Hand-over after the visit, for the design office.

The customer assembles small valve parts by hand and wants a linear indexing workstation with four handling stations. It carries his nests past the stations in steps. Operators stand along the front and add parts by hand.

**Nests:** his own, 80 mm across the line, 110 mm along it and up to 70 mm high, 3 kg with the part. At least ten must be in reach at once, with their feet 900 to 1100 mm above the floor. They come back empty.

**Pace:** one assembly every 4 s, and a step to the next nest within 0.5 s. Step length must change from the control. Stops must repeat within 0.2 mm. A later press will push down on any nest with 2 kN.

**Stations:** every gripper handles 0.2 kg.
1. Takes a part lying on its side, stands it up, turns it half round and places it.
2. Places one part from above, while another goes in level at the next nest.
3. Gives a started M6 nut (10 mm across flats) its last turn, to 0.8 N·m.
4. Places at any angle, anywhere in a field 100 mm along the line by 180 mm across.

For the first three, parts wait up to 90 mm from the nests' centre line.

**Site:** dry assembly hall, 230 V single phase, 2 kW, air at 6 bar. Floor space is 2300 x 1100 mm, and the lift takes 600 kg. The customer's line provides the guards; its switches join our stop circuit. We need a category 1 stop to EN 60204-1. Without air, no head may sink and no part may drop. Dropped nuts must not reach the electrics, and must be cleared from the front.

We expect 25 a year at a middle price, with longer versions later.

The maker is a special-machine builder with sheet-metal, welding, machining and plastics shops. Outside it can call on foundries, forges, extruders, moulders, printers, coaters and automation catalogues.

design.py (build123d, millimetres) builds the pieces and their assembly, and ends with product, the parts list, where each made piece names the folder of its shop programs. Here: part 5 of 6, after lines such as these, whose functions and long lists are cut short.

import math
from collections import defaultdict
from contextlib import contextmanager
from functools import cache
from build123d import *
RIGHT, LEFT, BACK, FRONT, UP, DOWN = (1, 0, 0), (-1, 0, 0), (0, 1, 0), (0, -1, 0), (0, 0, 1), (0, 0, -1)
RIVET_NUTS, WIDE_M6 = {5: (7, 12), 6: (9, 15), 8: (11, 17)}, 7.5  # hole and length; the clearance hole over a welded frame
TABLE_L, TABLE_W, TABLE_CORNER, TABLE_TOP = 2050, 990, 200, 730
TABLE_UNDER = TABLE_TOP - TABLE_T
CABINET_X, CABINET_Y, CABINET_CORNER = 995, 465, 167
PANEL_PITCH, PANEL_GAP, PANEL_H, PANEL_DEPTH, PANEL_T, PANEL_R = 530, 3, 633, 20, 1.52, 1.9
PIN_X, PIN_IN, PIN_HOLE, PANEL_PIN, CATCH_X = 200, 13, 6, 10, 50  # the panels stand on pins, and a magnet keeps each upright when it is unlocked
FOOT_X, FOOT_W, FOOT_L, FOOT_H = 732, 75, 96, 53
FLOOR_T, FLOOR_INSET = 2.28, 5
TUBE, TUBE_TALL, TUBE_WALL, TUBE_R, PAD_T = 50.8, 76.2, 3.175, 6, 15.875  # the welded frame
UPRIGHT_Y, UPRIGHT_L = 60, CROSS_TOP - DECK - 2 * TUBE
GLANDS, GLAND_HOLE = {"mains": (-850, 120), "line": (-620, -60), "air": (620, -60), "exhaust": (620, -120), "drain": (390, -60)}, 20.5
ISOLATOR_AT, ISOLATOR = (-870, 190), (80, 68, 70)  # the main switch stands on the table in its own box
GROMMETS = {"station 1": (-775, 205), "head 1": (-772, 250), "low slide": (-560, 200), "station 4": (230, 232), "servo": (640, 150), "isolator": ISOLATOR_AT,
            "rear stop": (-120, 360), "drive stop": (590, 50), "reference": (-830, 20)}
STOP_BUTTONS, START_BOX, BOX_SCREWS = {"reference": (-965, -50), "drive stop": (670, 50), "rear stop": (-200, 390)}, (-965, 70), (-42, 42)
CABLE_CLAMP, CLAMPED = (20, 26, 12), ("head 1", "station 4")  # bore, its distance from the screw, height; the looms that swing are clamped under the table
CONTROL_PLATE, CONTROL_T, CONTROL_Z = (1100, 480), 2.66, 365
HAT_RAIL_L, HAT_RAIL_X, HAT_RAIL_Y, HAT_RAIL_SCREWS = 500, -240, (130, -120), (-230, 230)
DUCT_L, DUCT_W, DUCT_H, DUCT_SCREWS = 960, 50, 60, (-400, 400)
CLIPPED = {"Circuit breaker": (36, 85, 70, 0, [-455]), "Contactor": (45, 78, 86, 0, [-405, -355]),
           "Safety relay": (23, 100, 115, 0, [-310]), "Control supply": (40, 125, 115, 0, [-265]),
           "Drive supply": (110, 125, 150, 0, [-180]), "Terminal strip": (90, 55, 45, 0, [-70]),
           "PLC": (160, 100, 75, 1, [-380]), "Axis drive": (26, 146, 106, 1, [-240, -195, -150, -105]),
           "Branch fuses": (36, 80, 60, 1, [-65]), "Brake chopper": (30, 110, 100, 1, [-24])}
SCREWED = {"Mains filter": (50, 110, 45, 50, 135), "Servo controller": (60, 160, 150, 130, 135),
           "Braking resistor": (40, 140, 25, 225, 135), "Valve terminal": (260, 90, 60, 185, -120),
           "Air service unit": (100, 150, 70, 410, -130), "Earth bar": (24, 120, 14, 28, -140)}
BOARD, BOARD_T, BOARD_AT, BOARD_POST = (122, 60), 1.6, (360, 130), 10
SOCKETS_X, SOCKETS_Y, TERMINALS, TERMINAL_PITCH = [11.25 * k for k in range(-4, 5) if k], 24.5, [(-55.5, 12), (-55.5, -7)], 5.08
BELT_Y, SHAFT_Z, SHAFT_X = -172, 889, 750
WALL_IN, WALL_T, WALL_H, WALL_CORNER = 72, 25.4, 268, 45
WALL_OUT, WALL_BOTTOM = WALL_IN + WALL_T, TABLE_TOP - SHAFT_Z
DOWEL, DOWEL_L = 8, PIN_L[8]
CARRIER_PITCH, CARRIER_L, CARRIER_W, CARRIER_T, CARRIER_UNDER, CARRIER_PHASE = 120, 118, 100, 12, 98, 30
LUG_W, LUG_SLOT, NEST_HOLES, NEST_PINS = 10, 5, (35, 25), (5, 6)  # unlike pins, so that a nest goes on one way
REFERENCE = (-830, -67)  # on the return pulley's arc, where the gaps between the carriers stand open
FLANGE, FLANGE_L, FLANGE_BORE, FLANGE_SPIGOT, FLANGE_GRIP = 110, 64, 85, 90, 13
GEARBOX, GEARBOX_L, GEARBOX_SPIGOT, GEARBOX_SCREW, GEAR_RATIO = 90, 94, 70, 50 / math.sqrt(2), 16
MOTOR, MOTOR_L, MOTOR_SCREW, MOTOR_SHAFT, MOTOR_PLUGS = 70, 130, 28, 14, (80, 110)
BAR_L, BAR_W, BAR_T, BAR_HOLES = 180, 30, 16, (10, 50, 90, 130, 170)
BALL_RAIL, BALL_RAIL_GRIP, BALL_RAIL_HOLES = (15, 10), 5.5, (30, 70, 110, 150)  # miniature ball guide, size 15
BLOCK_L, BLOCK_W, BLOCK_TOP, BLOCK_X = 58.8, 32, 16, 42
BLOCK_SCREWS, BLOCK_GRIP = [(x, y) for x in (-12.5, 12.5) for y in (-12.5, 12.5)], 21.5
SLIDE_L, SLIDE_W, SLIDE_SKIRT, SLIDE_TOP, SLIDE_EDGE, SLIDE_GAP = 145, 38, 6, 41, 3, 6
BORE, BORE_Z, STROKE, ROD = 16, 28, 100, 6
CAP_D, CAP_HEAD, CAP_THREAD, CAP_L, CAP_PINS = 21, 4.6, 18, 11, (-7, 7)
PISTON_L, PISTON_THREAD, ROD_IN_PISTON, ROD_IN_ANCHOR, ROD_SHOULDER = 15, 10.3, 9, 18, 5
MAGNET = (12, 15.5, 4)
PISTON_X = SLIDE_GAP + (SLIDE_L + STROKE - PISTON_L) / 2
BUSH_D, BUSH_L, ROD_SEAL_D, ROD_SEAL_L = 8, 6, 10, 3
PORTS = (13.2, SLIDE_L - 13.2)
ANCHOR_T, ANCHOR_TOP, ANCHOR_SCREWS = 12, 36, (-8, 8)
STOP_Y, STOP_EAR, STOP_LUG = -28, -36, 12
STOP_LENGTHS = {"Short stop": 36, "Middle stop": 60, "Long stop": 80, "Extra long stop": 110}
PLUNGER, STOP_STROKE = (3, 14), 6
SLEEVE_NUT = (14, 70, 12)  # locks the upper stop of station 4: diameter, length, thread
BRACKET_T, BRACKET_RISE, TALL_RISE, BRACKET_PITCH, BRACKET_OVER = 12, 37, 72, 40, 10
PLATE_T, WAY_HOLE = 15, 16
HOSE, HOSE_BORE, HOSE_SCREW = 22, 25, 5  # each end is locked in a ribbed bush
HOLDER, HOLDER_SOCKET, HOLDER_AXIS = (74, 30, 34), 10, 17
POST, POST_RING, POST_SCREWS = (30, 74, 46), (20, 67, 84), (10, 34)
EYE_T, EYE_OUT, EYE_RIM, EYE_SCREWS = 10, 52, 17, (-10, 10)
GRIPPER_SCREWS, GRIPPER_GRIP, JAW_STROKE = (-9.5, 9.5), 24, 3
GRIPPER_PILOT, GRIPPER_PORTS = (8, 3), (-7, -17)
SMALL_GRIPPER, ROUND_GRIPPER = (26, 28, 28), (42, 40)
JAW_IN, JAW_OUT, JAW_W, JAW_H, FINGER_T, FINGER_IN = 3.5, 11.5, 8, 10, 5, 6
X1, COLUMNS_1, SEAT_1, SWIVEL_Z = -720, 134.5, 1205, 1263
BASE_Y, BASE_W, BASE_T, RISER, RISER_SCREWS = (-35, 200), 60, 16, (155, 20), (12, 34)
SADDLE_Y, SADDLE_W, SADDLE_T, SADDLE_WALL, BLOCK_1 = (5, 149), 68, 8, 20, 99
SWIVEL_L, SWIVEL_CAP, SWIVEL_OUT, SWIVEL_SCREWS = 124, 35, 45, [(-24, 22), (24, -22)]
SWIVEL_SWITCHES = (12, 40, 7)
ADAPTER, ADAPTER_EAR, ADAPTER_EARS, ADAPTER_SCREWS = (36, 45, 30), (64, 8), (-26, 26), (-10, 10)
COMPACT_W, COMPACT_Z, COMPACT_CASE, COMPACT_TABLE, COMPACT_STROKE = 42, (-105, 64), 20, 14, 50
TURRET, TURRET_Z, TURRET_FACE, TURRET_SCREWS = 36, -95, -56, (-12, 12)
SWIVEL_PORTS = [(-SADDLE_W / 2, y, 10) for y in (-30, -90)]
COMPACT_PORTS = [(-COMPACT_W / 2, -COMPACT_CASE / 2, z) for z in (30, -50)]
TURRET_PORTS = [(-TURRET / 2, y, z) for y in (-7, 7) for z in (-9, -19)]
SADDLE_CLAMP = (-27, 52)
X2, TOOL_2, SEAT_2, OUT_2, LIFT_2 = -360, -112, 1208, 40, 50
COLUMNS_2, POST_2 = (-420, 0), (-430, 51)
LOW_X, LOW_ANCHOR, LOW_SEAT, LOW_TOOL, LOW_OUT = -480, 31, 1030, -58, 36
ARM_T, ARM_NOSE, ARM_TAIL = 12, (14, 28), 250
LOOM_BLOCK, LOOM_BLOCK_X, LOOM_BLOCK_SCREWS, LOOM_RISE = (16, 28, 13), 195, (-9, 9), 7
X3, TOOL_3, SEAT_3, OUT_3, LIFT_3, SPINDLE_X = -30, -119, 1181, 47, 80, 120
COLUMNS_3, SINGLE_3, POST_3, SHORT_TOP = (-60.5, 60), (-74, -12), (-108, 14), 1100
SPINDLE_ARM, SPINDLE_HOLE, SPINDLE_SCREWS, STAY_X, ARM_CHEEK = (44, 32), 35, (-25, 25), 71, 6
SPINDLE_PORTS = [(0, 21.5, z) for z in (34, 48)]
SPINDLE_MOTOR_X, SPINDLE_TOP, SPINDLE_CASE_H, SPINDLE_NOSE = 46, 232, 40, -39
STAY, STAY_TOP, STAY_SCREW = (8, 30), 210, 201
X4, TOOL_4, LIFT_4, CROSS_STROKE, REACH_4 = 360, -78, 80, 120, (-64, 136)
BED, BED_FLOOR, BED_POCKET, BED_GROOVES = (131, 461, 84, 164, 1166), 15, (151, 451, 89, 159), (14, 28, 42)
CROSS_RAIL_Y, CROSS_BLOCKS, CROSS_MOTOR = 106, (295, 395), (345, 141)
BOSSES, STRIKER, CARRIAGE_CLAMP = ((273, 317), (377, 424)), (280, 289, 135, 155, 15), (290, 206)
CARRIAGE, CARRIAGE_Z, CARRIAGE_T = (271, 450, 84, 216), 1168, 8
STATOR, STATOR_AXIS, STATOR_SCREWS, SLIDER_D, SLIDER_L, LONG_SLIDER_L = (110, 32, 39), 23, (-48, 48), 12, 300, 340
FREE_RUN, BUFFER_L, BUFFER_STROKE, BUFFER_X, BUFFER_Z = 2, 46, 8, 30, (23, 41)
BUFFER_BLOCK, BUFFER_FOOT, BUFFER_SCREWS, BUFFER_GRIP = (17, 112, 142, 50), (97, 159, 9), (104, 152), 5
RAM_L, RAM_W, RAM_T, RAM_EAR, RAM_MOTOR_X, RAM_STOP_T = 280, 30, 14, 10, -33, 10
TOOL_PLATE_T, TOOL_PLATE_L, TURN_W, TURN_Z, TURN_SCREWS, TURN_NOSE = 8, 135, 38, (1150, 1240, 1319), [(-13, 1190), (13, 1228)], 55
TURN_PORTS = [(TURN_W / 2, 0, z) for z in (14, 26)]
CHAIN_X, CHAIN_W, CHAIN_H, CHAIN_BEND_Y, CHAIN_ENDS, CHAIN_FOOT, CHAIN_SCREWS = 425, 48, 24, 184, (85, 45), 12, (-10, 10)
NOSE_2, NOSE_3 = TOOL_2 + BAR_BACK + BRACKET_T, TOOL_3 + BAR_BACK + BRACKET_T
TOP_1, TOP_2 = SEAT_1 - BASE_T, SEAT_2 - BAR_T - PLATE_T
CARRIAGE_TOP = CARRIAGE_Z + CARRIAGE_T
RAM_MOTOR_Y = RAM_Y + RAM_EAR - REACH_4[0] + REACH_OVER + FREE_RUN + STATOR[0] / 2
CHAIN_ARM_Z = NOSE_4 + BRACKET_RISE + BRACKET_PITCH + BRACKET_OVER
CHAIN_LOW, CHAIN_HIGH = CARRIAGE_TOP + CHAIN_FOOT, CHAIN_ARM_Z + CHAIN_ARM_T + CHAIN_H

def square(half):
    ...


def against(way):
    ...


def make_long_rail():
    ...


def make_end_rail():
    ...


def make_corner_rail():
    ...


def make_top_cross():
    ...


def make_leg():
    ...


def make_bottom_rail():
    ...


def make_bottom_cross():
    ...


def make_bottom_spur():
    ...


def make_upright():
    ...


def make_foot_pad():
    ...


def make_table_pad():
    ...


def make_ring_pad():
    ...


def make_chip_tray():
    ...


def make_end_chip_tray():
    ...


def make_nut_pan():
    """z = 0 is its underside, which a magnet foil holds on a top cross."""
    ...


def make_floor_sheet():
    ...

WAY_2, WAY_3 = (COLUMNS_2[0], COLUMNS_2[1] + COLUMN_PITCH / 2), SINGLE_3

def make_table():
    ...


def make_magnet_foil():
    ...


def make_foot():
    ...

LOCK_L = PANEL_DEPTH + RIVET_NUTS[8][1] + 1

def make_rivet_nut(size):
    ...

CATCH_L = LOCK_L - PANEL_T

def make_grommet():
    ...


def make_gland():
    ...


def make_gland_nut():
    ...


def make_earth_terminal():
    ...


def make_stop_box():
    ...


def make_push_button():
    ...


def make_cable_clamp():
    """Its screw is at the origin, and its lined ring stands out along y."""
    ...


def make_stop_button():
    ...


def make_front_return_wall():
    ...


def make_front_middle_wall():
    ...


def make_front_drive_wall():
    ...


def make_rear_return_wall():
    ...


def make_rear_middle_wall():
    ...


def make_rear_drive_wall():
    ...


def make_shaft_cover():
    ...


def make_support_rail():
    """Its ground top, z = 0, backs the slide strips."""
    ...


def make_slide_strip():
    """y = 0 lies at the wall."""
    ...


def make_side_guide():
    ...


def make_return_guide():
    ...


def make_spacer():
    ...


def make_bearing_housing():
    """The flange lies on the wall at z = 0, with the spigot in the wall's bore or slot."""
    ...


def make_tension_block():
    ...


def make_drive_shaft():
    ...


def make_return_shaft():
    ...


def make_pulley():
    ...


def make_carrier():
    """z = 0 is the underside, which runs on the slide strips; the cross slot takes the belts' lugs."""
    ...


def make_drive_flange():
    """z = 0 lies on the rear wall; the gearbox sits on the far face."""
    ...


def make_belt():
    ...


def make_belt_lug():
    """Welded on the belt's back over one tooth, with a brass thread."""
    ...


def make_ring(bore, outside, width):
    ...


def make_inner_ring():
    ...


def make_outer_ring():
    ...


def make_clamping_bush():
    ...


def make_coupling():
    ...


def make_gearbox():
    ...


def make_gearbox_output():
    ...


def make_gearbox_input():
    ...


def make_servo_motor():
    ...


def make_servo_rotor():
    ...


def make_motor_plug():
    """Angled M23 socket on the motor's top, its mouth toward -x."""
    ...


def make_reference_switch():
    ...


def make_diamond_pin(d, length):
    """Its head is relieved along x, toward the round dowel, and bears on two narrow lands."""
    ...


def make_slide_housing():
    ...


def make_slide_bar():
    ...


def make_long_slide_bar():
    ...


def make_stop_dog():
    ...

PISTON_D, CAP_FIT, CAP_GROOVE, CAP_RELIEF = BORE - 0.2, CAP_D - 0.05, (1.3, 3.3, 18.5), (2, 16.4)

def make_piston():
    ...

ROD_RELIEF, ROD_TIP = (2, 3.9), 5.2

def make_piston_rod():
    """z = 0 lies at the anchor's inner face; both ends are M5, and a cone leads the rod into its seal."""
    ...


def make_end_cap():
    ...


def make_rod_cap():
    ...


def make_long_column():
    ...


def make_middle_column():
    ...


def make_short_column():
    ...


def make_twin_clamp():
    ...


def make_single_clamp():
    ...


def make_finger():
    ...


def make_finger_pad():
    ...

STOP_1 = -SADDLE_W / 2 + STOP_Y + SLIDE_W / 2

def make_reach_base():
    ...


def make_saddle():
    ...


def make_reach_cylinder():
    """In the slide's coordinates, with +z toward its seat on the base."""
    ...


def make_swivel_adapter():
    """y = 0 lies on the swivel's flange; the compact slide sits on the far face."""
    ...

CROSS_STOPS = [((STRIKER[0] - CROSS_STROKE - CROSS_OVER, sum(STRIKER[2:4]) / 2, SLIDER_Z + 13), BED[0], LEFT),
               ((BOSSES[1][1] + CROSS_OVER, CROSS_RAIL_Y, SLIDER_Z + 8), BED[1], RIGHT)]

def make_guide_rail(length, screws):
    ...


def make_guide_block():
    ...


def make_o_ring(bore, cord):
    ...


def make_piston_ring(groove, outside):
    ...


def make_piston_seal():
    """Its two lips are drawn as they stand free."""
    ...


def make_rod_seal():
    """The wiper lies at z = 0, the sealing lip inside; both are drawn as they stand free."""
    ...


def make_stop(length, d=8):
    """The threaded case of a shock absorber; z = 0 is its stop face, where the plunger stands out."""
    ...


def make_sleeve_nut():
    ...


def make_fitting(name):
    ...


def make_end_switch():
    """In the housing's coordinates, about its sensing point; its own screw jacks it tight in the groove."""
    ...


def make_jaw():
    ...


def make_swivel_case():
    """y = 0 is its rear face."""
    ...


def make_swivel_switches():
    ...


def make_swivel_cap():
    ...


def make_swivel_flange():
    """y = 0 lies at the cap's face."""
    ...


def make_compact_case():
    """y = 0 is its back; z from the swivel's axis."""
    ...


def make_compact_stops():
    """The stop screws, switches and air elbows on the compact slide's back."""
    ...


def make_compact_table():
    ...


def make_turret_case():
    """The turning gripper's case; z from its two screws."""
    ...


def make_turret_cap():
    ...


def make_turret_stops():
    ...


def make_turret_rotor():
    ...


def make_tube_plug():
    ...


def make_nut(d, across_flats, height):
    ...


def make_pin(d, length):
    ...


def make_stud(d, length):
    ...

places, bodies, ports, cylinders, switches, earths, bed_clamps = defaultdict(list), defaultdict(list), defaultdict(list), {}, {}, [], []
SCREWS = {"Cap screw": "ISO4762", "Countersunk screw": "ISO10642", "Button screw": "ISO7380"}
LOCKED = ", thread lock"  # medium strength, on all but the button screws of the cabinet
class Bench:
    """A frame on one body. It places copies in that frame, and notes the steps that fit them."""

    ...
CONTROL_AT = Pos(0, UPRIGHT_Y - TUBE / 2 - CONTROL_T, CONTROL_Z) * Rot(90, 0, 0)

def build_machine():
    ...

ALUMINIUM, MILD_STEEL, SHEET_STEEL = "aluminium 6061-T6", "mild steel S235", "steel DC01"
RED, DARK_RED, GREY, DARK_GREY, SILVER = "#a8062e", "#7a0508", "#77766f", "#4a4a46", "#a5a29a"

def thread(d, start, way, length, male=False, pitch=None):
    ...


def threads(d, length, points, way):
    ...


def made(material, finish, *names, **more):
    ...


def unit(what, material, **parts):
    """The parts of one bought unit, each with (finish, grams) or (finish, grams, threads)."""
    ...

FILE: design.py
def list_pieces():
    cap_seats = [thread(CAP_THREAD, (x, 0, BORE_Z), way, CAP_L + 1 - CAP_HEAD, pitch=1) for x, way in ((CAP_HEAD, RIGHT), (SLIDE_L - CAP_HEAD, LEFT))]
    cap_thread = [thread(CAP_THREAD, (0, 0, CAP_L), DOWN, CAP_L - CAP_HEAD - CAP_RELIEF[0], True, 1)]
    rod_threads = [thread(5, (0, 0, -ROD_IN_ANCHOR), UP, ROD_IN_ANCHOR + ROD_SHOULDER - ROD_RELIEF[0], True),
                   thread(5, (0, 0, PISTON_X + ROD_IN_PISTON), DOWN, ROD_IN_PISTON - ROD_RELIEF[0], True)]
    port = lambda size: [thread(size, (0, 0, 0), DOWN, size - 1, True)]
    sockets = lambda size, points, way: threads(size, size, points, way)
    jaw = ("steel", 9, threads(3, JAW_OUT - JAW_IN, [(JAW_OUT, 0, -JAW_H / 2)], LEFT))
    gripper_seat = lambda z: threads(3, 8, [(0, y, z) for y in GRIPPER_SCREWS], UP)
    slider = lambda length: ("#262624 paint", round(0.8 * length), threads(5, 12, [(0, 0, 0)], RIGHT) + threads(5, 12, [(length, 0, 0)], LEFT))
    gripper_ports = sockets(3, [(-SMALL_GRIPPER[0] / 2, 0, z) for z in GRIPPER_PORTS], RIGHT)

    def absorber(name, what, d, length):
        case = ("blackened steel", round(d * d * length / 210), [thread(d, (0, 0, 1), UP, length - 1, True, 1)])
        return unit(what, "steel C45", **{name: case, f"{name} plunger": ("steel", 1)})

    small = "pneumatic parallel gripper, cylinder bore 12, rack and pinion, 40 N, of which a closing spring keeps 20 N when vented, with two switches"
    device, case = "light grey plastic", "PC-ABS V0"
    pieces = {
        **made(MILD_STEEL, f"{DARK_GREY} paint", "Long rail", "End rail", "Corner rail", "Top cross", "Leg", "Foot pad", "Table pad", "Ring pad", "Bottom rail", "Bottom cross", "Bottom spur", "Upright"),
        **made("galvanised steel DX51D", "zinc steel", "Floor sheet", "Mounting plate", "Chip tray", "End chip tray", "Nut pan"),
        **made(SHEET_STEEL, "#a3a29c paint", "Door"),
        **made(SHEET_STEEL, "#e0d9c7 paint", "End panel", folder="door"),
        **made(SHEET_STEEL, "#bc012e paint", "Corner panel"),
        **made("FR4", "green plastic", "Sensor board"),
        **made(ALUMINIUM, "#aaa9a4 anodised", "Table"),
        **made(ALUMINIUM, f"{GREY} anodised", *[f"{side} {section} wall" for side in ("Front", "Rear") for section in ("return", "middle", "drive")],
               "Drive flange", "Slide bar", "Long slide bar", "Anchor", "Stop dog", "Lift bracket", "Tall bracket", "Reach base", "Saddle", "Swivel adapter", "Head plate", "Feed arm",
               "Stand plate", "Beam", "Spindle arm", "Spindle stay", "Hose eye", "Tool plate", "Ram", "Cross carriage"),
        **made(ALUMINIUM, f"{SILVER} anodised", "Carrier", "Hose holder", "Hose post", "Tool stem", "Finger", "Long finger"),
        **made(ALUMINIUM, f"{DARK_GREY} anodised", "Pedestal", "Pedestal cap", "Cable tray", "Cross bed", "Ram stop", "Buffer block", "Twin clamp", "Single clamp"),
        **made(ALUMINIUM, f"{RED} anodised", "Knuckle", "Ram head"),
        **made(ALUMINIUM, f"{RED} anodised", "Ram bracket", folder="lift_bracket"),
        **made(ALUMINIUM, f"{RED} anodised", "Slide housing", "Twin block housing", "Reach cylinder", threads=cap_seats),
        **made(ALUMINIUM, "aluminium", "Spacer", "Bearing housing", "Tension block", "Pulley"),
        **made(ALUMINIUM, "aluminium", "End cap", "Rod cap", threads=cap_thread),
        **made(ALUMINIUM, "aluminium", "Piston", threads=threads(5, PISTON_THREAD, [(0, 0, 0)], UP)),
        **made("stainless steel 303", "stainless steel", "Piston rod", threads=rod_threads),
        **made("aluminium 5052-H32", "#a3a29c anodised", "Shaft cover"),
        **made("aluminium 5052-H32", f"{RED} anodised", "Hood"),
        **made("aluminium 5052-H32", f"{GREY} anodised", "Chain arm"),
        **made("steel C45", "steel", "Support rail", "Drive shaft", "Return shaft"),
        **made("acetal (POM)", f"{SILVER} plastic", "Side guide", "Return guide", "Slide strip"),
        **made(ALUMINIUM, "#8a8a86 anodised", "Long column", "Middle column", "Short column"),
        **unit("wedge levelling mount 75 x 96, M16, 15 kN", "cast iron", Foot=("#9fa3ad paint", 2400, [thread(16, (0, 0, FOOT_H), UP, FLOOR_T + PAD_T + 4, True)])),
        **unit("panel screw lock M8, square key", "zinc", Panel_lock=("chrome", 35, [thread(8, (0, 0, -PANEL_DEPTH), DOWN, LOCK_L - PANEL_DEPTH, True)])),
        **{f"Rivet nut M{size}": unit(f"blind rivet nut M{size}, flush", "cold-heading steel C10C", Nut=("zinc steel", size - 3, threads(size, length - size, [(0, 0, size)], UP)))["Nut"]
           for size, (_, length) in RIVET_NUTS.items()},
        **unit("earth bar, 18 ways", "brass C360", Earth_bar=("brass", 160)),
        **unit("grommet 25", "rubber EPDM", Grommet=("black rubber", 4)),
        **unit("cable gland M20 x 1.5", "PA6", Cable_gland=(device, 9, [thread(20, (0, 0, 0), DOWN, 10, True, 1.5)])),
        **unit("gland nut M20 x 1.5", "PA6", Gland_nut=(device, 2, [thread(20, (0, 0, 0), DOWN, 6, False, 1.5)])),
        **unit("main switch 2-pole 230 V 25 A, lockable, in its box", case, Isolator_handle=("red plastic", 45), Isolator=("light grey plastic", 260)),
        **unit("control box 24 V with reset and start buttons", case, Start_button_box=(device, 150), Reset_button=("blue plastic", 20), Start_button=("green plastic", 20)),
        **unit("pot magnet 16 with stud M8, 20 N", MILD_STEEL, Panel_magnet=("zinc steel", 28, [thread(8, (0, 0, -12), DOWN, CATCH_L - 12, True)])),
        **unit("self-adhesive magnet foil 36 x 120 x 1", "rubber NBR", Magnet_foil=("black rubber", 16)),
        **unit("lined cable clamp for bundles of 7 to 20", "PA6", Cable_clamp=("black plastic", 5)),
        **unit("block clamp for a bundle of 7", "PA6", Loom_block=(f"{DARK_GREY} plastic", 6)),
        **unit("ring terminal M5 for 2.5 mm2", "copper", Earth_terminal=("tin", 1.5)),
        **unit("emergency stop button 24 V, two channels, in its box", case, Stop_button_box=("yellow plastic", 150), Stop_button=("red plastic", 30)),
        **unit("top-hat rail 35 x 7.5 x 500, EN 60715", MILD_STEEL, Hat_rail=("zinc steel", 170)),
        **unit("slotted wiring duct 50 x 60", "PVC", Wiring_duct=("grey plastic", 320)),
        **unit("circuit breaker 2-pole C16 230 V, with rail clip", case, Circuit_breaker=(device, 240)),
        **unit("contactor 230 V 20 A, coil 24 V, with rail clip", case, Contactor=(device, 380)),
        **unit("safety relay 24 V, two channels, monitored reset, instant and delayed contacts, with rail clip", case, Safety_relay=("yellow plastic", 190)),
        **unit("power supply 230 V to 24 V 5 A, 120 W, with rail clip", ALUMINIUM, Control_supply=("aluminium", 600)),
        **unit("power supply 230 V to 72 V 13.3 A, 960 W, 20 A for 4 s, with rail clip", ALUMINIUM, Drive_supply=("aluminium", 2400)),
        **unit("fuse holder, four ways, 10 A DC, with rail clip", "PA6 V0", Branch_fuses=("grey plastic", 120)),
        **unit("brake chopper 80 V 50 W with 4700 uF, with rail clip", ALUMINIUM, Brake_chopper=("aluminium", 350)),
        **unit("terminal strip with earth terminals, 4 mm2, with rail clip", "PA6 V0", Terminal_strip=("grey plastic", 160)),
        **unit("PLC 24 V with fieldbus, 48 inputs, 32 outputs, with rail clip", case, PLC=("dark grey plastic", 650)),
        **unit("servo drive 72 V 5 A, 15 A peak, with safe torque off and rail clip", ALUMINIUM, Axis_drive=("dark grey paint", 500)),
        **unit("mains filter 230 V 16 A", MILD_STEEL, Mains_filter=("zinc steel", 450)),
        **unit("servo controller 230 V 750 W with safe torque off", ALUMINIUM, Servo_controller=("black paint", 1500)),
        **unit("braking resistor 50 ohm 100 W", ALUMINIUM, Braking_resistor=("aluminium", 280)),
        **unit("valve terminal 24 V, 16 bistable valves 5/2, ducted exhaust", ALUMINIUM, Valve_terminal=("grey paint", 2200)),
        **unit("air service unit G1/4 6 bar with piped drain, pressure switch, and soft-start and dump valve 24 V", ALUMINIUM, Air_service_unit=("grey paint", 700)),
        **unit("toothed belt AT10, 25 x 3600, with 30 welded lugs", "TPU", Belt=(f"{GREY} plastic", 520),
               Welded_belt_lug=(f"{GREY} plastic", 3, threads(5, 6.2, [(0, 0, LUG_SLOT)], DOWN))),
        **unit("deep groove ball bearing 6206-2RS, 30 x 62 x 16", "bearing steel 100Cr6", Bearing_inner_ring=("steel", 90), Bearing_outer_ring=("steel", 110)),
        **unit("keyless shaft-hub clamp 35 x 60, 600 N m", "steel C45", Clamping_bush=("steel", 370)),
        **unit("bellows coupling with clamp hubs, 82 x 78, bores 22 / 22, 150 N m", ALUMINIUM, Coupling=("aluminium", 750)),
        **{name: {"bought": f"diamond dowel pin {name.split()[-1]}, shank m6, hardened and ground", "material": "bearing steel 100Cr6", "finish": "steel"}
           for name in places if name.startswith("Diamond pin")},
        **unit("planetary gearbox 90, ratio 16, 3 arcmin, 110 N m, with clamp hub", "steel C45",
               Gearbox=(f"{SILVER} paint", 2900, threads(5, 14, [(*p, GEARBOX_L) for p in square(MOTOR_SCREW)], DOWN)), Gearbox_output=("steel", 270), Gearbox_input=("steel", 120)),
        **unit("servo motor 230 V 750 W, 2.4 N m, 3000 rpm, absolute encoder", ALUMINIUM, Servo_motor=("#262624 paint", 1900), Servo_rotor=("steel", 700), Motor_plug=("nickel", 70)),
        **unit("inductive switch M8 x 1, 24 V, 3 mm on all metals", "stainless steel 303", Reference_switch=("stainless steel", 18, [thread(8, (0, 0, 0), UP, 58, True, 1)])),
        **unit("miniature ball guide, profile rail size 15", "bearing steel 100Cr6", Guide_rail=("steel", 190), Twin_block_rail=("steel", 255), Long_guide_rail=("steel", 295), Cross_guide_rail=("steel", 315),
               Guide_block=("steel", 92, threads(3, 4.5, [(*p, BLOCK_TOP) for p in BLOCK_SCREWS], DOWN))),
        **{piece: entry for name, length in STOP_LENGTHS.items()
           for piece, entry in absorber(name, f"stop screw M8 x 1 x {length} with shock absorber, stroke {STOP_STROKE}, 3.5 J", 8, length).items()},
        **unit("sleeve lock nut M8 x 1, 70 long", "steel C45", Sleeve_nut=(f"{GREY} paint", 55, [thread(8, (0, 0, 0), UP, SLEEVE_NUT[2], pitch=1)])),
        **absorber("Buffer", f"shock absorber M10 x 1 x {BUFFER_L} with stop face, stroke {BUFFER_STROKE}, 7 J", 10, BUFFER_L),
        **unit("push-in air fitting M5 with exhaust throttle, tube 4", "brass C360", Air_fitting=("nickel", 9, port(5))),
        **unit("piloted check valve M5 with exhaust throttle, tube 4", "brass C360", Holding_valve=("nickel", 18, port(5))),
        **unit("push-in air fitting M3, tube 3", "brass C360", Small_fitting=("nickel", 1.5, port(3))),
        **unit("magnetic cylinder switch 24 V, 2.8 mT, with clamp for a dovetail groove", "PA6", End_switch=("black plastic", 3)),
        **unit("double-lip piston seal 16 x 11 x 2.1", "rubber NBR", Piston_seal=("black rubber", 0.3)),
        **unit("rod seal with wiper, cased, 6 x 10 x 3", "rubber NBR", Rod_seal=("black rubber", 0.3)),
        **unit("split bush for corrugated hose 22", "PA6", Hose_bush=("black plastic", 1.5)),
        **unit("gripper pad 8 x 10 x 1", "rubber NBR", Finger_pad=("black rubber", 0.1)),
        **unit("plain bush 6 x 8 x 6", "sintered bronze", Rod_bush=("bronze", 1)),
        **unit("ring magnet NdFeB N35, 12 x 15.5 x 4", "sintered steel", Magnet_ring=("nickel", 2.3)),  # gives 9 mT at a switch in the groove
        **unit("slit guide ring 16 x 3", "PTFE", Guide_ring=("white plastic", 0.4)),
        **unit("flush tube plug for a bore of 25.4", "LDPE", Tube_plug=("black plastic", 2)),
        **unit(small, ALUMINIUM, Small_gripper=(f"{GREY} anodised", 60, gripper_ports), Feed_gripper=(f"{RED} anodised", 60, gripper_ports), Small_jaw=jaw),
        **unit("pneumatic parallel gripper, round 42, cylinder bore 12, rack and pinion, 40 N, of which a closing spring keeps 20 N when vented, ports in its base", ALUMINIUM,
               Spindle_gripper=(f"{DARK_RED} anodised", 150), Round_gripper=(f"{RED} anodised", 150), Round_jaw=jaw),
        **unit("pneumatic rotary actuator 90 degrees, 3 N m, with end switches", ALUMINIUM,
               Swivel_case=(f"{RED} anodised", 1100, threads(5, 10, [(x, 0, z) for x, z in SWIVEL_SCREWS], FRONT) + sockets(5, SWIVEL_PORTS, RIGHT)),
               Swivel_cap=(f"{DARK_GREY} anodised", 380), Swivel_switches=("black plastic", 8),
               Swivel_flange=(f"{DARK_GREY} anodised", 340, threads(5, 10, [(x, -SWIVEL_OUT, 0) for x in ADAPTER_EARS], BACK))),
        **unit("pneumatic compact slide, cylinder bore 16, stroke 50, with stops and end switches", ALUMINIUM,
               Compact_slide=(f"{RED} anodised", 380, threads(5, 10, [(x, 0, 0) for x in ADAPTER_SCREWS], FRONT) + sockets(5, COMPACT_PORTS, RIGHT)),
               Compact_slide_stops=(f"{DARK_GREY} anodised", 70),
               Compact_table=(f"{RED} anodised", 290, threads(4, 11, [(x, -COMPACT_CASE - COMPACT_TABLE, TURRET_Z) for x in TURRET_SCREWS], BACK))),
        **unit("pneumatic turning gripper, rotary actuator 180 degrees 0.5 N m, rack and pinion jaws 40 N, of which a closing spring keeps 20 N when vented, with end switches", ALUMINIUM,
               Turret=(f"{RED} anodised", 190, sockets(3, TURRET_PORTS, RIGHT)),
               Turret_cap=(f"{DARK_GREY} anodised", 30), Turret_stops=("#1c1c1a anodised", 210), Turret_rotor=(f"{GREY} anodised", 45), Turret_jaw=jaw),
        **unit("servo spindle 72 V 200 W, belt stage, 1 N m, encoder, air passage", ALUMINIUM, Spindle_motor=(f"{DARK_RED} paint", 950),
               Spindle_case=("#161614 anodised", 750, threads(5, 12, [(STAY_X, 0, STAY_SCREW)], LEFT)), Spindle_head=(f"{DARK_RED} anodised", 170, sockets(3, SPINDLE_PORTS, FRONT)),
               Spindle_foot=(f"{SILVER} anodised", 110, threads(5, 10, [(x, 0, 0) for x in SPINDLE_SCREWS], UP)), Spindle_shaft=("steel", 220, gripper_seat(SPINDLE_NOSE))),
        **unit("tubular linear motor 72 V, 20 N, 67 N peak, with position encoder", "stainless steel 304",
               Stator=("#262624 paint", 420, threads(5, 11, [(x, 0, 0) for x in STATOR_SCREWS], UP)),
               Slider=slider(SLIDER_L), Long_slider=slider(LONG_SLIDER_L)),
        **unit("servo turning head 72 V 60 W, geared, 0.5 N m, encoder, air passage", ALUMINIUM, Turning_motor=(f"{RED} anodised", 240), Turning_gear=(f"{DARK_GREY} anodised", 330, sockets(3, TURN_PORTS, LEFT)),
               Turning_plugs=("#33352f plastic", 90), Turning_shaft=(f"{RED} anodised", 150, gripper_seat(-TURN_NOSE))),
        **unit("energy chain 48 x 24, radius 66, with end brackets", "PA6-GF30", Energy_chain=("#5a5853 plastic", 240), Chain_foot=("#5a5853 plastic", 25)),
    }
    fine = lambda start, way, length=STOP_LUG: thread(8, start, way, length, pitch=1)
    pieces["Slide bar"]["threads"] = pieces["Long slide bar"]["threads"] = [fine((BAR_L, STOP_Y, -BAR_T / 2), LEFT)]
    pieces["Cross bed"]["threads"] = [fine((end, *face[1:]), against(way), abs(end - inner)) for (face, end, way), inner in zip(CROSS_STOPS, BED_POCKET)]
    pieces["Buffer block"]["threads"] = [thread(10, (0, BUFFER_BLOCK[1], z), BACK, BUFFER_BLOCK[2] - BUFFER_BLOCK[1], pitch=1) for z in BUFFER_Z]
    pieces["Anchor"]["threads"] = [fine((0, STOP_Y, -BAR_T / 2), LEFT, ANCHOR_T)]
    pieces["Reach base"]["threads"] = [fine((STOP_1, y, -BASE_T / 2), way) for y, way in zip(BASE_Y, (BACK, FRONT))]
    pieces["Rear return wall"]["threads"] = [fine((REFERENCE[0], 0, REFERENCE[1]), BACK, WALL_T)]
    pieces["Guide ring"]["flexible"] = True
    standard = {"Dowel": f"ISO2338 {DOWEL}x{DOWEL_L}", "Nut M5": "ISO4032 M5", "Thin nut M5": "ISO4035 M5", "Lock nut": "ISO4035 M8x1", "Lock nut M10": "ISO4035 M10x1", "Panel pin": f"STUD M5x{PANEL_PIN}",
                "Earth stud": "STUD M5x12", "Clinch nut": "CLINCH M4", "Hose screw": "ISO4026 M3x4",
                "Board post": f"STANDOFF M3x{BOARD_POST}", "Cap seal": "ORING 18x1.5"}
    standard |= {name: name.replace("Dowel", "ISO2338") for name in places if name.startswith("Dowel ")}
    standard |= {name: name.replace(kind, norm).removesuffix(LOCKED) for name in places for kind, norm in SCREWS.items() if name.startswith(kind)}
    return pieces | {name: {"bought": what} for name, what in standard.items()}


# ================================================================ hoses, tubes and cables
# 230 V 16 A: gland, main switch, breaker, filter; from there the control supply, and through both contactors the servo controller and the drive supply.
# 24 V 5 A, control supply: PLC, safety relay, the logic of all five drives, and the sensor board, which feeds the valve terminal and 14 end switches through its fuse.
# 72 V 13.3 A (20 A for 4 s), drive supply, with the brake chopper and its capacitor: a 10 A fuse to each of axis drives 1 to 4. At their peaks the spindle takes 8.3 A,
# the cross motor and the reach motor 4 A each and the turning head 2.5 A, 18.8 A in all; each hybrid cable carries its encoder.
# Servo controller, 5 A (15 A peak): the transfer motor and its encoder by two cables, and the braking resistor. No motor has a brake.
# Stop circuit: the three stop buttons and the line's guard switches lie in series, on two channels of the safety relay. It drops the dump valve at once and has
# the PLC brake all drives; 0.5 s later it opens the safe torque off inputs of all five drives and drops both contactors, whose mirror contacts it watches.
# It closes again only on the reset button, the air then rises slowly through the soft-start valve, and the cycle waits for the start button.
# While the air is off, holding valves in their ports lock the swivel and the four lifts, and springs keep the grippers shut.
# The belts' ends and the stations stand open: a guard round the whole machine is left to the line that it works in; its switches and stop buttons come in by the line's gland.
# Earth: the mains' earth core goes to the earth bar, and from there a lead of its own to the frame, the floor, the table and each panel.
# The sensor board passes its signals to the PLC, and has two spare sockets; the other switches go to the PLC direct.
# Air, 6 bar: gland, service unit, valve terminal; exhaust and drain leave through the floor. Each slide's speed is set at its own ports.
# Looms: 9 across for a slide (two tubes of 4, two leads of 2.5), 7 for a gripper (two tubes of 3, two leads), 6 for a round gripper (two tubes of 3),
# and 14 for the head of station 1 (four tubes of 4, four of 3, one lead of 5), which is 12 past the swivel and 9 past the lift.
def list_cables():
    cables, base = [], Bench()
    plate, on = base.on(CONTROL_AT), lambda body: base.on(body=body)
    grey, loom, black, blue, orange, green = "#5a5853 plastic", "#4a4a46 plastic", "black rubber", "#3f566b plastic", "#c8641e plastic", "#9bb53a plastic"
    lay = lambda d, finish, *through: cables.append({"d": d, "finish": finish, "through": list(through)})

    def terminal(name, k=0):
        """The way from a device into the wiring duct; k is its number on the rail, or the socket's place on the sensor board."""
        if name == "Sensor board":
            x, y, z = BOARD_AT[0] + k[0], BOARD_AT[1] + k[1], BOARD_POST - CONTROL_T + BOARD_T + 6
            return [((x, y, z), UP), ((x, y - 14, z + 24 + k[1] / 5), FRONT), ((40 * round(x / 40), DUCT_W / 2, 30), FRONT)]
        if name in CLIPPED:
            (_, h, _, rail, along), depth = CLIPPED[name], 25
            x, y = along[k], HAT_RAIL_Y[rail]
        else:
            w, h, depth, x, y = SCREWED[name]
            x, depth = x + min(16, w / 3), depth / 2 + 4
        s = math.copysign(1, y)
        return [((x, y - s * h / 2, depth), (0, -s, 0)), ((40 * round(x / 40), s * DUCT_W / 2, 30), (0, -s, 0))]

    def wire(d, finish, source, *loads):
        for load in loads:
            a, b = (terminal(*end) if isinstance(end, tuple) else terminal(end) for end in (source, load))
            x0, x1 = a[-1][0][0], b[-1][0][0]
            s = math.copysign(1, x1 - x0)
            middle = [((x, 0, 30), (s, 0, 0)) for x in sorted({x0 + 20 * s, x1 - 20 * s}, reverse=s < 0)] * (x0 != x1)
            lay(d, finish, *[plate.spot(*p) for p in a + middle + [(p, against(way)) for p, way in b[::-1]]])

    def rise(name, hole, k=0):
        """From a device up through a hole in the table."""
        way, (x, y), s = [plate.spot(*p) for p in terminal(name, k)], hole, math.copysign(1, hole[0])
        slot = way[1][1][0]
        if y < UPRIGHT_Y:
            way += [plate.spot((slot, 0, DUCT_H), UP), plate.spot((slot, 10, 150), (0, 0.3, 1)), base.spot((x, -160, 520), UP), base.spot((x, y - 40, 645), BACK)]
        else:
            way += [plate.spot((along, 0, 30), (s, 0, 0)) for along in (slot + 20 * s, s * (DUCT_L / 2 + 10))]
            way += [base.spot((s * 620, 70, 400), BACK), base.spot((x, y, 560), UP)]
        return way + [base.spot((x, y, TABLE_UNDER), UP), base.spot((x, y, TABLE_TOP + 10), UP)]

    def branch(name, d, fork):
        """A drive's tubes, from the loom's fork to its fittings."""
        for port in ports[name]:
            lay(d, blue, fork, port)

    def supply(name, way, *route, lift=0):
        """A loom to the side of a cylinder, where it forks to the ports, and round the rod's end to the switches. The tubes lie higher by lift."""
        b, side, over = cylinders[name], -SLIDE_W / 2 - 42, SLIDE_TOP - 2.5
        fork = (SLIDE_L / 2, side, BORE_Z + lift)
        lay(9, loom, *route, b.spot(fork, way))
        for port, x, s in zip(ports[name], PORTS, (-1, 1)):
            lay(4, blue, b.spot(fork, (s, 0, 0)), *[b.spot((x - 12 * s, side + 8, BORE_Z + lift - 3), (s, 0.4, -0.4))] * (lift > 0), port)
        for x in switches[name]:
            lay(2.5, black, b.spot(fork, LEFT), b.spot((5, -40, over), (-1, 1, 0)), b.spot((-3, -17, over), BACK), b.spot((-3, 15, over), BACK),
                b.spot((3, SLIDE_W / 2 + 2, over - 3), (1, 0, -0.4)), b.spot((x - 7, SLIDE_W / 2 + 2, BORE_Z + 2), (1, 0, -0.2)), b.spot((x, SLIDE_W / 2, BORE_Z), (1, -0.5, 0)))

    x, y = ISOLATOR_AT
    switch = [[base.spot((x, y + s * 4.6, z), UP) for z in (TABLE_UNDER - 30, TABLE_TOP + 20)] for s in (-1, 1)]
    floor = lambda name: [base.spot((*GLANDS[name], z), UP) for z in (8, 120)]
    back = lambda way: [[body, p, list(against(d))] for body, p, d in way[::-1]]
    to_duct = lambda name: [*[plate.spot((x, 0, 30), RIGHT) for x in (-DUCT_L / 2, terminal(name)[1][0][0] - 20)], *back([plate.spot(*p) for p in terminal(name)])]
    lay(9, black, *floor("mains"), *switch[0])
    lay(9, black, *back(switch[1]), base.spot((-780, 110, 540), (1, -1, -1)), base.spot((-620, 0, 400), (1, 0, -0.6)), *to_duct("Circuit breaker"))
    lay(8, grey, *floor("line"), base.spot((-600, -20, 320), (0.6, 0.3, 1)), *to_duct("Terminal strip"))
    bar_x, bar_y = SCREWED["Earth bar"][3:]
    to_bar = lambda k: [plate.spot((bar_x, bar_y - 50 + 6 * k, 70), DOWN), plate.spot((bar_x, bar_y - 50 + 6 * k, SCREWED["Earth bar"][2]), DOWN)]
    lay(3.5, green, floor("mains")[1], base.spot((-750, -80, 170), (1, -0.5, 0)), base.spot((-450, -200, 160), RIGHT), *to_bar(0))
    for k, ring in enumerate(earths, 1):
        x, y, z = ring.point(40, 0, 80)
        behind, inward = y > CABINET_Y / 2, (-x, -y, 0)
        way = [ring.spot((16, 0, 2.5), RIGHT), ring.spot((40, 0, 80), UP), base.spot((0.8 * x, 0.7 * y, z + 15), inward)]
        way += [base.spot((0.4 * x, 220 if behind else -220, min(z + 15, 600)), inward)] + [base.spot((bar_x, 30, 90), FRONT)] * behind
        lay(3.5, green, *way, *to_bar(k))
    wire(3.5, green, "Earth bar", "Terminal strip")
    lay(8, blue, *floor("air"), plate.spot((460, -85, 35), LEFT))
    lay(10, blue, *floor("exhaust"), base.spot((420, -110, 150), LEFT), plate.spot((315, -145, 30), LEFT))
    lay(6, blue, *floor("drain"), plate.spot((386, -190, 35), BACK))
    lay(8, blue, plate.spot((360, -85, 35), LEFT), plate.spot((315, -95, 30), LEFT))
    axis_drives = [("Axis drive", k) for k in range(4)]
    wire(6, black, "Circuit breaker", "Mains filter")
    wire(6, black, "Mains filter", "Contactor", "Control supply", "Terminal strip")
    wire(6, black, "Contactor", ("Contactor", 1))
    wire(6, black, ("Contactor", 1), "Servo controller", "Drive supply")
    wire(6, black, "Servo controller", "Braking resistor")
    wire(7, black, "Drive supply", "Branch fuses", "Brake chopper")
    wire(5, black, "Branch fuses", *axis_drives)
    inlet, outlet = [("Sensor board", (x, y - TERMINAL_PITCH / 2)) for x, y in TERMINALS]
    wire(4, blue, "Control supply", "PLC", "Safety relay", inlet, "Servo controller", *axis_drives)
    wire(4, blue, "Safety relay", "Contactor", ("Contactor", 1), "Air service unit", "Terminal strip", "Servo controller", *axis_drives)
    wire(4, blue, outlet, "Valve terminal")
    wire(5, grey, ("Sensor board", (0, 0)), "PLC")
    sockets = [("Sensor board", (x, y)) for x in SOCKETS_X for y in (-SOCKETS_Y, SOCKETS_Y)]
    wire(2.5, black, "Valve terminal", *sockets[:len(places["End switch"])])  # the switches' leads leave the looms there
    wire(5, grey, "PLC", "Safety relay", "Air service unit", "Servo controller", "Valve terminal", *axis_drives)
    for name, (x, y) in (*STOP_BUTTONS.items(), ("reference", START_BOX)):
        (hole_x, hole_y), aside = GROMMETS[name], math.copysign(5, y - GROMMETS[name][1])
        s = math.copysign(1, x - hole_x)
        lay(6, black, *rise("Safety relay", (hole_x - 3, hole_y + aside)), base.spot((x - 34 * s, y, TABLE_TOP + 30), (s, 0, 0)))
    lay(4, black, *rise("PLC", (GROMMETS["reference"][0] + 5, GROMMETS["reference"][1])), base.spot((REFERENCE[0], BELT_Y + CARRIER_W / 2 + 63.5, SHAFT_Z + REFERENCE[1]), FRONT))
    for d, finish, z, s in zip((9, 7), (orange, "#2f6b3c plastic"), MOTOR_PLUGS, (-1, 1)):
        x, y = GROMMETS["servo"]
        lay(d, finish, *rise("Servo controller", (x, y + 4.5 * s)), base.spot((x, y + 15 * s, SHAFT_Z - 20), UP),
            base.spot((SHAFT_X - 36, BELT_Y + WALL_OUT + FLANGE_L + GEARBOX_L + z, SHAFT_Z + MOTOR / 2 + 22), RIGHT))

    # Station 1: the head's loom swings between its clamps under the table and on the saddle
    supply("reach 1", DOWN, *rise("Valve terminal", GROMMETS["station 1"]))
    x, y = GROMMETS["head 1"]
    ring = (X1 + SADDLE_CLAMP[0] - CABLE_CLAMP[1], SEAT_1 + SADDLE_CLAMP[1])
    swivel = on("reach 1").spot((X1 - 72, 105, SWIVEL_Z - 12), FRONT)
    lay(14, loom, *rise("Valve terminal", (x, y)), base.spot((x - 6, y + 20, 1000), UP), on("reach 1").spot((ring[0] - 8, 225, 1215), (0, -0.6, 1)),
        *[on("reach 1").spot((ring[0], along, ring[1]), FRONT) for along in (SADDLE_Y[1] + CABLE_CLAMP[2], SADDLE_Y[1])], swivel)
    branch("swivel 1", 4, swivel)
    lay(3, black, swivel, on("reach 1").spot((X1 - 46, 96, SWIVEL_Z + 32), (0.6, 0, 1)), on("reach 1").spot((X1 - SWIVEL_SWITCHES[0] / 2, 100, SWIVEL_Z + SADDLE_W / 2 + 3), RIGHT))
    head = on("swivel 1").spot((X1 - 62, -122, SWIVEL_Z - 10), FRONT)
    lay(12, loom, swivel, on("reach 1").spot((X1 - 66, 10, SWIVEL_Z - 16), FRONT), on("reach 1").spot((X1 - 80, -60, SWIVEL_Z - 6), FRONT), head)
    branch("lift 1", 4, head)
    turret = on("lift 1").spot((X1 - 50, BELT_Y, SWIVEL_Z + TURRET_Z + 6), (0.4, 0, -1))
    lay(9, loom, head, on("swivel 1").spot((X1 - 70, -160, SWIVEL_Z - 25), (0, -0.6, -1)), turret)
    branch("turn 1", 3, turret)

    # Station 2 and the low slide
    column = rise("Valve terminal", WAY_2) + [base.spot((*WAY_2, TOP_2 + PLATE_T), UP)]
    supply("reach 2", UP, *column, lift=12)
    post = lambda at, z, y: (at[0], at[1] + POST[1] - y, z + PLATE_T + POST_RING[1])
    lay(12, loom, *column, base.spot((*WAY_2, TOP_2 + PLATE_T + 52), (0, 0.3, 1)), base.spot(post(POST_2, TOP_2, HOLDER_SOCKET), BACK))
    holder = lambda x, nose, lift, z: (x, nose - BRACKET_T + HOLDER_AXIS, z + BORE_Z + lift + BAR_HOLES[3] + ANCHOR_T - HOLDER_SOCKET)
    socket = holder(X2, NOSE_2, BRACKET_RISE, SEAT_2)
    lay(HOSE, grey, on("reach 2").spot(socket, UP), on("reach 2").spot((-374, 34, 1527), (-0.1, 1, 0.36)), base.spot((-396, 193, 1490), (-0.1, 0.7, -0.7)),
        base.spot((-416, 233, 1308), (-0.1, -0.35, -1)), base.spot(post(POST_2, TOP_2, HOLDER_SOCKET), FRONT))
    out = [on("reach 2").spot(socket, DOWN), on("reach 2").spot((X2 - 3, socket[1] + 3, socket[2] - 62), (-0.3, 0.2, -1))]
    supply("lift 2", UP, *out, on("reach 2").spot((X2 - 42, -52, 1270), (-0.2, -0.3, -1)))
    tool = on("lift 2").spot((X2 - 40, TOOL_2, 1095), (0.3, 0, -1))
    lay(7, loom, *out, on("reach 2").spot((X2 - 52, -52, 1270), (-0.2, -0.3, -1)), on("lift 2").spot((X2 - 58, TOOL_2 + 14, 1170), DOWN), tool)
    branch("grip 2", 3, tool)
    x, y = GROMMETS["low slide"]
    supply("feed", DOWN, *rise("Valve terminal", (x, y + 5)), base.spot((x + 10, y - 20, 920), (0.1, -0.4, 1)))
    tail, deck = LOW_ANCHOR + ARM_TAIL - 10 + CABLE_CLAMP[1], LOW_SEAT + BAR_T
    tool = on("feed").spot((LOW_X, LOW_TOOL + 12, deck + 24), FRONT)
    lay(7, loom, *rise("Valve terminal", (x, y - 5)), *[on("feed").spot((LOW_X, tail, z), UP) for z in (deck - 40, deck)],
        on("feed").spot((LOW_X, tail - 26, deck + 24), FRONT), on("feed").spot((LOW_X, LOW_ANCHOR + LOOM_BLOCK_X, deck + ARM_T + LOOM_RISE), FRONT),
        on("feed").spot((LOW_X, LOW_ANCHOR + BAR_HOLES[-1], deck + 22), FRONT), tool)
    branch("feed grip", 3, tool)

    # Station 3
    x, y = WAY_3
    top = lambda dx: [base.spot((x + dx, y, SHORT_TOP + PLATE_T), UP)]
    column = rise("Valve terminal", (x + 4, y)) + top(4)
    supply("reach 3", UP, *column)
    lay(9, loom, *column, base.spot((x, y, SHORT_TOP + PLATE_T + 40), UP), base.spot(post(POST_3, SHORT_TOP, HOLDER_SOCKET), BACK))
    socket = holder(X3, NOSE_3, TALL_RISE, SEAT_3)
    arch = [base.spot(post(POST_3, SHORT_TOP, HOLDER_SOCKET), BACK), base.spot((-90, 256, 1302), (0.1, 0.28, 1)), base.spot((-62, 208, 1534), (0.1, -0.65, 0.75)),
            on("reach 3").spot((-38, 32, 1574), (0.1, -1, -0.55)), on("reach 3").spot(socket, DOWN)]
    lay(HOSE, grey, *arch)
    out = [on("reach 3").spot(socket, DOWN), on("reach 3").spot((X3 - 3, socket[1] + 3, socket[2] - 60), (-0.3, 0.5, -1))]
    supply("lift 3", UP, *out, on("reach 3").spot((X3 - 42, -45, 1270), (-0.2, -0.3, -1)))
    eye, far = (X3 - EYE_OUT, NOSE_3 - BRACKET_T / 2), (SPINDLE_X + STAY_X + STAY[0] / 2, TOOL_3 + EYE_OUT)
    bow = [on("reach 3").spot((*eye, 1322), UP), on("reach 3").spot((-58, -42, 1408), (0.45, 0.25, 0.85)), on("lift 3").spot((46, -40, 1471), (1, -0.15, 0.15)),
           on("lift 3").spot((150, -64, 1456), (0.7, -0.1, -0.7)), on("lift 3").spot((*far, 1360), DOWN)]
    lay(HOSE, grey, *bow)
    lay(7, loom, *rise("Axis drive", (x - 4, y)), *top(-4), *arch, out[1], on("reach 3").spot((X3 - 24, -40, 1285), LEFT), *bow,
        on("lift 3").spot((SPINDLE_X + SPINDLE_MOTOR_X, TOOL_3 + 24, 1300), FRONT))
    tool = on("lift 3").spot((SPINDLE_X + 8, TOOL_3 + 48, 1228), (-0.3, -0.3, -1))
    lay(6, loom, *out, on("reach 3").spot((X3 - 24, -40, 1285), LEFT), *bow, on("lift 3").spot((SPINDLE_X + 50, TOOL_3 + 54, 1290), (-0.8, 0, -1)), tool)
    branch("grip 3", 3, tool)

    # Station 4: the bundle stands free through the tray's window, between its clamps under the table and on the carriage; from there through the energy chain to the head
    (x, y), carriage, ram = GROMMETS["station 4"], on("cross 4"), on("reach 4")
    ring = (CARRIAGE_CLAMP[0], CARRIAGE_CLAMP[1] + CABLE_CLAMP[1])

    def riser(name, k, dx, dy):
        return rise(name, (x + dx, y + dy), k) + [base.spot((x + 18 + dx, y + 16 + dy, 930), UP),
                                                  *[carriage.spot((ring[0] + dx, ring[1] + dy, z), UP) for z in (SHORT_TOP, CARRIAGE_TOP + CABLE_CLAMP[2])]]

    lay(6, black, *riser("Axis drive", 1, -6.5, 2), carriage.spot((262, 214, 1200), (-1, -1, -0.4)), carriage.spot((250, 160, 1176), (0, -1, -0.3)),
        carriage.spot((CROSS_MOTOR[0] - STATOR[0] / 2, CROSS_MOTOR[1] - 12, CARRIAGE_Z - 8), RIGHT))
    lay(6, black, *riser("Axis drive", 2, -3, -6), carriage.spot((294, 206, 1208), (0.5, -1, 0)),
        carriage.spot((X4 + RAM_MOTOR_X - STATOR[1] / 2, RAM_MOTOR_Y + 30, CARRIAGE_TOP + 24), RIGHT))
    low, high, bend = CHAIN_LOW + CHAIN_H / 2, CHAIN_HIGH - CHAIN_H / 2, (CHAIN_HIGH - CHAIN_LOW - CHAIN_H) / 2
    chain = lambda dx: [carriage.spot((305, 258 + dx, 1192), (0.6, 0.3, -1)), carriage.spot((350, 250 + dx, 1160), RIGHT), carriage.spot((440, 225 + dx, 1160), (1, -0.5, 0)),
                        carriage.spot((474 - dx, 110, 1180), FRONT), carriage.spot((CHAIN_X + dx, CHAIN_ENDS[0], low), BACK),
                        carriage.spot((CHAIN_X + dx, CHAIN_BEND_Y, low), BACK), ram.spot((CHAIN_X + dx, CHAIN_BEND_Y + bend, (low + high) / 2), UP),
                        ram.spot((CHAIN_X + dx, CHAIN_BEND_Y, high), FRONT), ram.spot((CHAIN_X + dx, CHAIN_ENDS[1], high), FRONT)]
    down = [ram.spot((X4 + 68, -14, CHAIN_ARM_Z + 6), (0, -1, -0.6)), ram.spot((X4 + 66, -30, 1275), DOWN)]
    supply("lift 4", UP, *riser("Valve terminal", 0, 5, 1), *chain(5), *down)
    lay(7, loom, *riser("Axis drive", 3, -1.5, 6), *chain(-4), ram.spot((X4 + 50, -10, high + 3), (-0.3, -1, 0)),
        on("lift 4").spot((X4 + TURN_W / 2 - 0.5, TOOL_4, TURN_Z[2] - 10), LEFT))
    tool = on("lift 4").spot((X4 + 48, TOOL_4, TURN_Z[0] + 42), (-0.4, 0, -1))
    lay(6, loom, *riser("Valve terminal", 0, 3, -6), *chain(13), down[0], on("lift 4").spot((X4 + 72, TOOL_4 + 20, TURN_Z[0] + 100), DOWN), tool)
    branch("grip 4", 3, tool)
    return cables


if __name__ == "__main__":
    build_machine()
    assembly = Compound(children=[
        *[at * make_long_rail() for at in places["Long rail"]],  # Long rail
        *[at * make_end_rail() for at in places["End rail"]],  # End rail
        *[at * make_corner_rail() for at in places["Corner rail"]],  # Corner rail

        *[at * make_top_cross() for at in places["Top cross"]],  # Top cross
        *[at * make_leg() for at in places["Leg"]],  # Leg
        *[at * make_foot_pad() for at in places["Foot pad"]],  # Foot pad
        *[at * make_bottom_rail() for at in places["Bottom rail"]],  # Bottom rail
        *[at * make_bottom_cross() for at in places["Bottom cross"]],  # Bottom cross
        *[at * make_upright() for at in places["Upright"]],  # Upright
        *[at * make_table_pad() for at in places["Table pad"]],  # Table pad
        *[at * make_ring_pad() for at in places["Ring pad"]],  # Ring pad
        *[at * make_bottom_spur() for at in places["Bottom spur"]],  # Bottom spur
        *[at * make_rivet_nut(6) for at in places["Rivet nut M6"]],  # Rivet nut M6
        *[at * make_rivet_nut(8) for at in places["Rivet nut M8"]],  # Rivet nut M8
        *[at * make_rivet_nut(5) for at in places["Rivet nut M5"]],  # Rivet nut M5
        *[at * make_earth_terminal() for at in places["Earth terminal"]],  # Earth terminal
        *[at * make_floor_sheet() for at in places["Floor sheet"]],  # Floor sheet
        *[at * make_stud(5, PANEL_PIN) for at in places["Panel pin"]],  # Panel pin
        *[at * make_gland() for at in places["Cable gland"]],  # Cable gland
        *[at * make_gland_nut() for at in places["Gland nut"]],  # Gland nut
        *[at * make_stud(5, 12) for at in places["Earth stud"]],  # Earth stud
        *[at * make_nut(5, 8, 4.7) for at in places["Nut M5"]],  # Nut M5
        *[at * make_foot() for at in places["Foot"]],  # Foot
        *[at * make_chip_tray() for at in places["Chip tray"]],  # Chip tray
        *[at * make_end_chip_tray() for at in places["End chip tray"]],  # End chip tray
        *[at * make_nut_pan() for at in places["Nut pan"]],  # Nut pan
        *[at * make_magnet_foil() for at in places["Magnet foil"]],  # Magnet foil
        *[at * make_table() for at in places["Table"]],  # Table
        *[at * make_grommet() for at in places["Grommet"]],  # Grommet
        *[at * make_pin(DOWEL, DOWEL_L) for at in places["Dowel"]],  # Dowel
        *[at * make_diamond_pin(8, 24) for at in places["Diamond pin 8x24"]],  # Diamond pin 8x24
        *[at * make_diamond_pin(5, 16) for at in places["Diamond pin 5x16"]],  # Diamond pin 5x16
        *[at * make_diamond_pin(5, 24) for at in places["Diamond pin 5x24"]],  # Diamond pin 5x24
        *[at * make_diamond_pin(3, 10) for at in places["Diamond pin 3x10"]],  # Diamond pin 3x10
        *[at * make_pin(3, 10) for at in places["Dowel 3x10"]],  # Dowel 3x10
        *[at * make_pin(3, 20) for at in places["Dowel 3x20"]],  # Dowel 3x20
        *[at * make_pin(5, 16) for at in places["Dowel 5x16"]],  # Dowel 5x16
        *[at * make_pin(5, 24) for at in places["Dowel 5x24"]],  # Dowel 5x24
        *[at * make_cable_clamp() for at in places["Cable clamp"]],  # Cable clamp
        *[at * make_stop_box() for at in places["Stop button box"]],  # Stop button box
        *[at * make_stop_button() for at in places["Stop button"]],  # Stop button
        *[at * make_stop_box() for at in places["Start button box"]],  # Start button box
        *[at * make_push_button() for at in places["Reset button"]],  # Reset button
        *[at * make_push_button() for at in places["Start button"]],  # Start button
        *[at * make_single_clamp() for at in places["Single clamp"]],  # Single clamp
        *[at * make_short_column() for at in places["Short column"]],  # Short column
        *[at * make_twin_clamp() for at in places["Twin clamp"]],  # Twin clamp
        *[at * make_long_column() for at in places["Long column"]],  # Long column
        *[at * make_middle_column() for at in places["Middle column"]],  # Middle column
        *[at * make_front_middle_wall() for at in places["Front middle wall"]],  # Front middle wall
        *[at * make_front_return_wall() for at in places["Front return wall"]],  # Front return wall
        *[at * make_front_drive_wall() for at in places["Front drive wall"]],  # Front drive wall
        *[at * make_support_rail() for at in places["Support rail"]],  # Support rail
        *[at * make_slide_strip() for at in places["Slide strip"]],  # Slide strip
        *[at * make_side_guide() for at in places["Side guide"]],  # Side guide
        *[at * make_return_guide() for at in places["Return guide"]],  # Return guide
        *[at * make_bearing_housing() for at in places["Bearing housing"]],  # Bearing housing
        *[at * make_outer_ring() for at in places["Bearing outer ring"]],  # Bearing outer ring
        *[at * make_inner_ring() for at in places["Bearing inner ring"]],  # Bearing inner ring
        *[at * make_tension_block() for at in places["Tension block"]],  # Tension block
        *[at * make_return_shaft() for at in places["Return shaft"]],  # Return shaft
        *[at * make_pulley() for at in places["Pulley"]],  # Pulley
        *[at * make_clamping_bush() for at in places["Clamping bush"]],  # Clamping bush
        *[at * make_belt_lug() for at in places["Welded belt lug"]],  # Welded belt lug
        *[at * make_belt() for at in places["Belt"]],  # Belt
        *[at * make_drive_shaft() for at in places["Drive shaft"]],  # Drive shaft
        *[at * make_carrier() for at in places["Carrier"]],  # Carrier
        *[at * make_spacer() for at in places["Spacer"]],  # Spacer
        *[at * make_rear_middle_wall() for at in places["Rear middle wall"]],  # Rear middle wall
        *[at * make_rear_return_wall() for at in places["Rear return wall"]],  # Rear return wall
        *[at * make_rear_drive_wall() for at in places["Rear drive wall"]],  # Rear drive wall
        *[at * make_coupling() for at in places["Coupling"]],  # Coupling
        *[at * make_drive_flange() for at in places["Drive flange"]],  # Drive flange
        *[at * make_gearbox() for at in places["Gearbox"]],  # Gearbox
        *[at * make_gearbox_output() for at in places["Gearbox output"]],  # Gearbox output
        *[at * make_gearbox_input() for at in places["Gearbox input"]],  # Gearbox input
        *[at * make_servo_motor() for at in places["Servo motor"]],  # Servo motor
        *[at * make_servo_rotor() for at in places["Servo rotor"]],  # Servo rotor
        *[at * make_motor_plug() for at in places["Motor plug"]],  # Motor plug
        *[at * make_shaft_cover() for at in places["Shaft cover"]],  # Shaft cover
        *[at * make_reference_switch() for at in places["Reference switch"]],  # Reference switch
        *[at * make_nut(8, 13, 4) for at in places["Lock nut"]],  # Lock nut
        *[at * make_nut(10, 16, 5) for at in places["Lock nut M10"]],  # Lock nut M10
        *[at * make_sleeve_nut() for at in places["Sleeve nut"]],  # Sleeve nut
        *[at * make_reach_base() for at in places["Reach base"]],  # Reach base
        *[at * make_guide_rail(BAR_L, BALL_RAIL_HOLES) for at in places["Guide rail"]],  # Guide rail
        *[at * make_guide_block() for at in places["Guide block"]],  # Guide block
        *[at * make_saddle() for at in places["Saddle"]],  # Saddle
        *[at * make_stop_dog() for at in places["Stop dog"]],  # Stop dog
        *[at * make_stop(STOP_LENGTHS["Middle stop"]) for at in places["Middle stop"]],  # Middle stop
        *[at * make_pin(*PLUNGER) for at in places["Middle stop plunger"]],  # Middle stop plunger
        *[at * make_stop(STOP_LENGTHS["Long stop"]) for at in places["Long stop"]],  # Long stop
        *[at * make_pin(*PLUNGER) for at in places["Long stop plunger"]],  # Long stop plunger
        *[at * make_reach_cylinder() for at in places["Reach cylinder"]],  # Reach cylinder
        *[at * make_end_cap() for at in places["End cap"]],  # End cap
        *[at * make_o_ring(18, 1.5) for at in places["Cap seal"]],  # Cap seal
        *[at * make_piston_rod() for at in places["Piston rod"]],  # Piston rod
        *[at * make_piston() for at in places["Piston"]],  # Piston
        *[at * make_piston_seal() for at in places["Piston seal"]],  # Piston seal
        *[at * make_ring(*MAGNET) for at in places["Magnet ring"]],  # Magnet ring
        *[at * make_piston_ring("guide", BORE - 0.04) for at in places["Guide ring"]],  # Guide ring
        *[at * make_rod_cap() for at in places["Rod cap"]],  # Rod cap
        *[at * make_rod_seal() for at in places["Rod seal"]],  # Rod seal
        *[at * make_ring(ROD + 0.03, BUSH_D, BUSH_L) for at in places["Rod bush"]],  # Rod bush
        *[at * make_nut(5, 8, 2.5) for at in places["Thin nut M5"]],  # Thin nut M5
        *[at * make_fitting("Air fitting") for at in places["Air fitting"]],  # Air fitting
        *[at * make_fitting("Holding valve") for at in places["Holding valve"]],  # Holding valve
        *[at * make_fitting("Small fitting") for at in places["Small fitting"]],  # Small fitting
        *[at * make_end_switch() for at in places["End switch"]],  # End switch
        *[at * make_swivel_case() for at in places["Swivel case"]],  # Swivel case
        *[at * make_swivel_cap() for at in places["Swivel cap"]],  # Swivel cap
        *[at * make_swivel_switches() for at in places["Swivel switches"]],  # Swivel switches
        *[at * make_swivel_flange() for at in places["Swivel flange"]],  # Swivel flange
        *[at * make_swivel_adapter() for at in places["Swivel adapter"]],  # Swivel adapter
        *[at * make_compact_case() for at in places["Compact slide"]],  # Compact slide
        *[at * make_compact_stops() for at in places["Compact slide stops"]],  # Compact slide stops
        *[at * make_compact_table() for at in places["Compact table"]],  # Compact table
        *[at * make_jaw() for at in places["Turret jaw"]],  # Turret jaw
        *[at * make_turret_case() for at in places["Turret"]],  # Turret
        *[at * make_turret_cap() for at in places["Turret cap"]],  # Turret cap
        *[at * make_turret_stops() for at in places["Turret stops"]],  # Turret stops
        *[at * make_turret_rotor() for at in places["Turret rotor"]],  # Turret rotor
        *[at * make_finger() for at in places["Finger"]],  # Finger
        *[at * make_finger_pad() for at in places["Finger pad"]],  # Finger pad
        *[at * make_tube_plug() for at in places["Tube plug"]],  # Tube plug
        *[at * make_slide_bar() for at in places["Slide bar"]],  # Slide bar
        *[at * make_slide_housing() for at in places["Slide housing"]],  # Slide housing
        *[at * make_long_slide_bar() for at in places["Long slide bar"]],  # Long slide bar
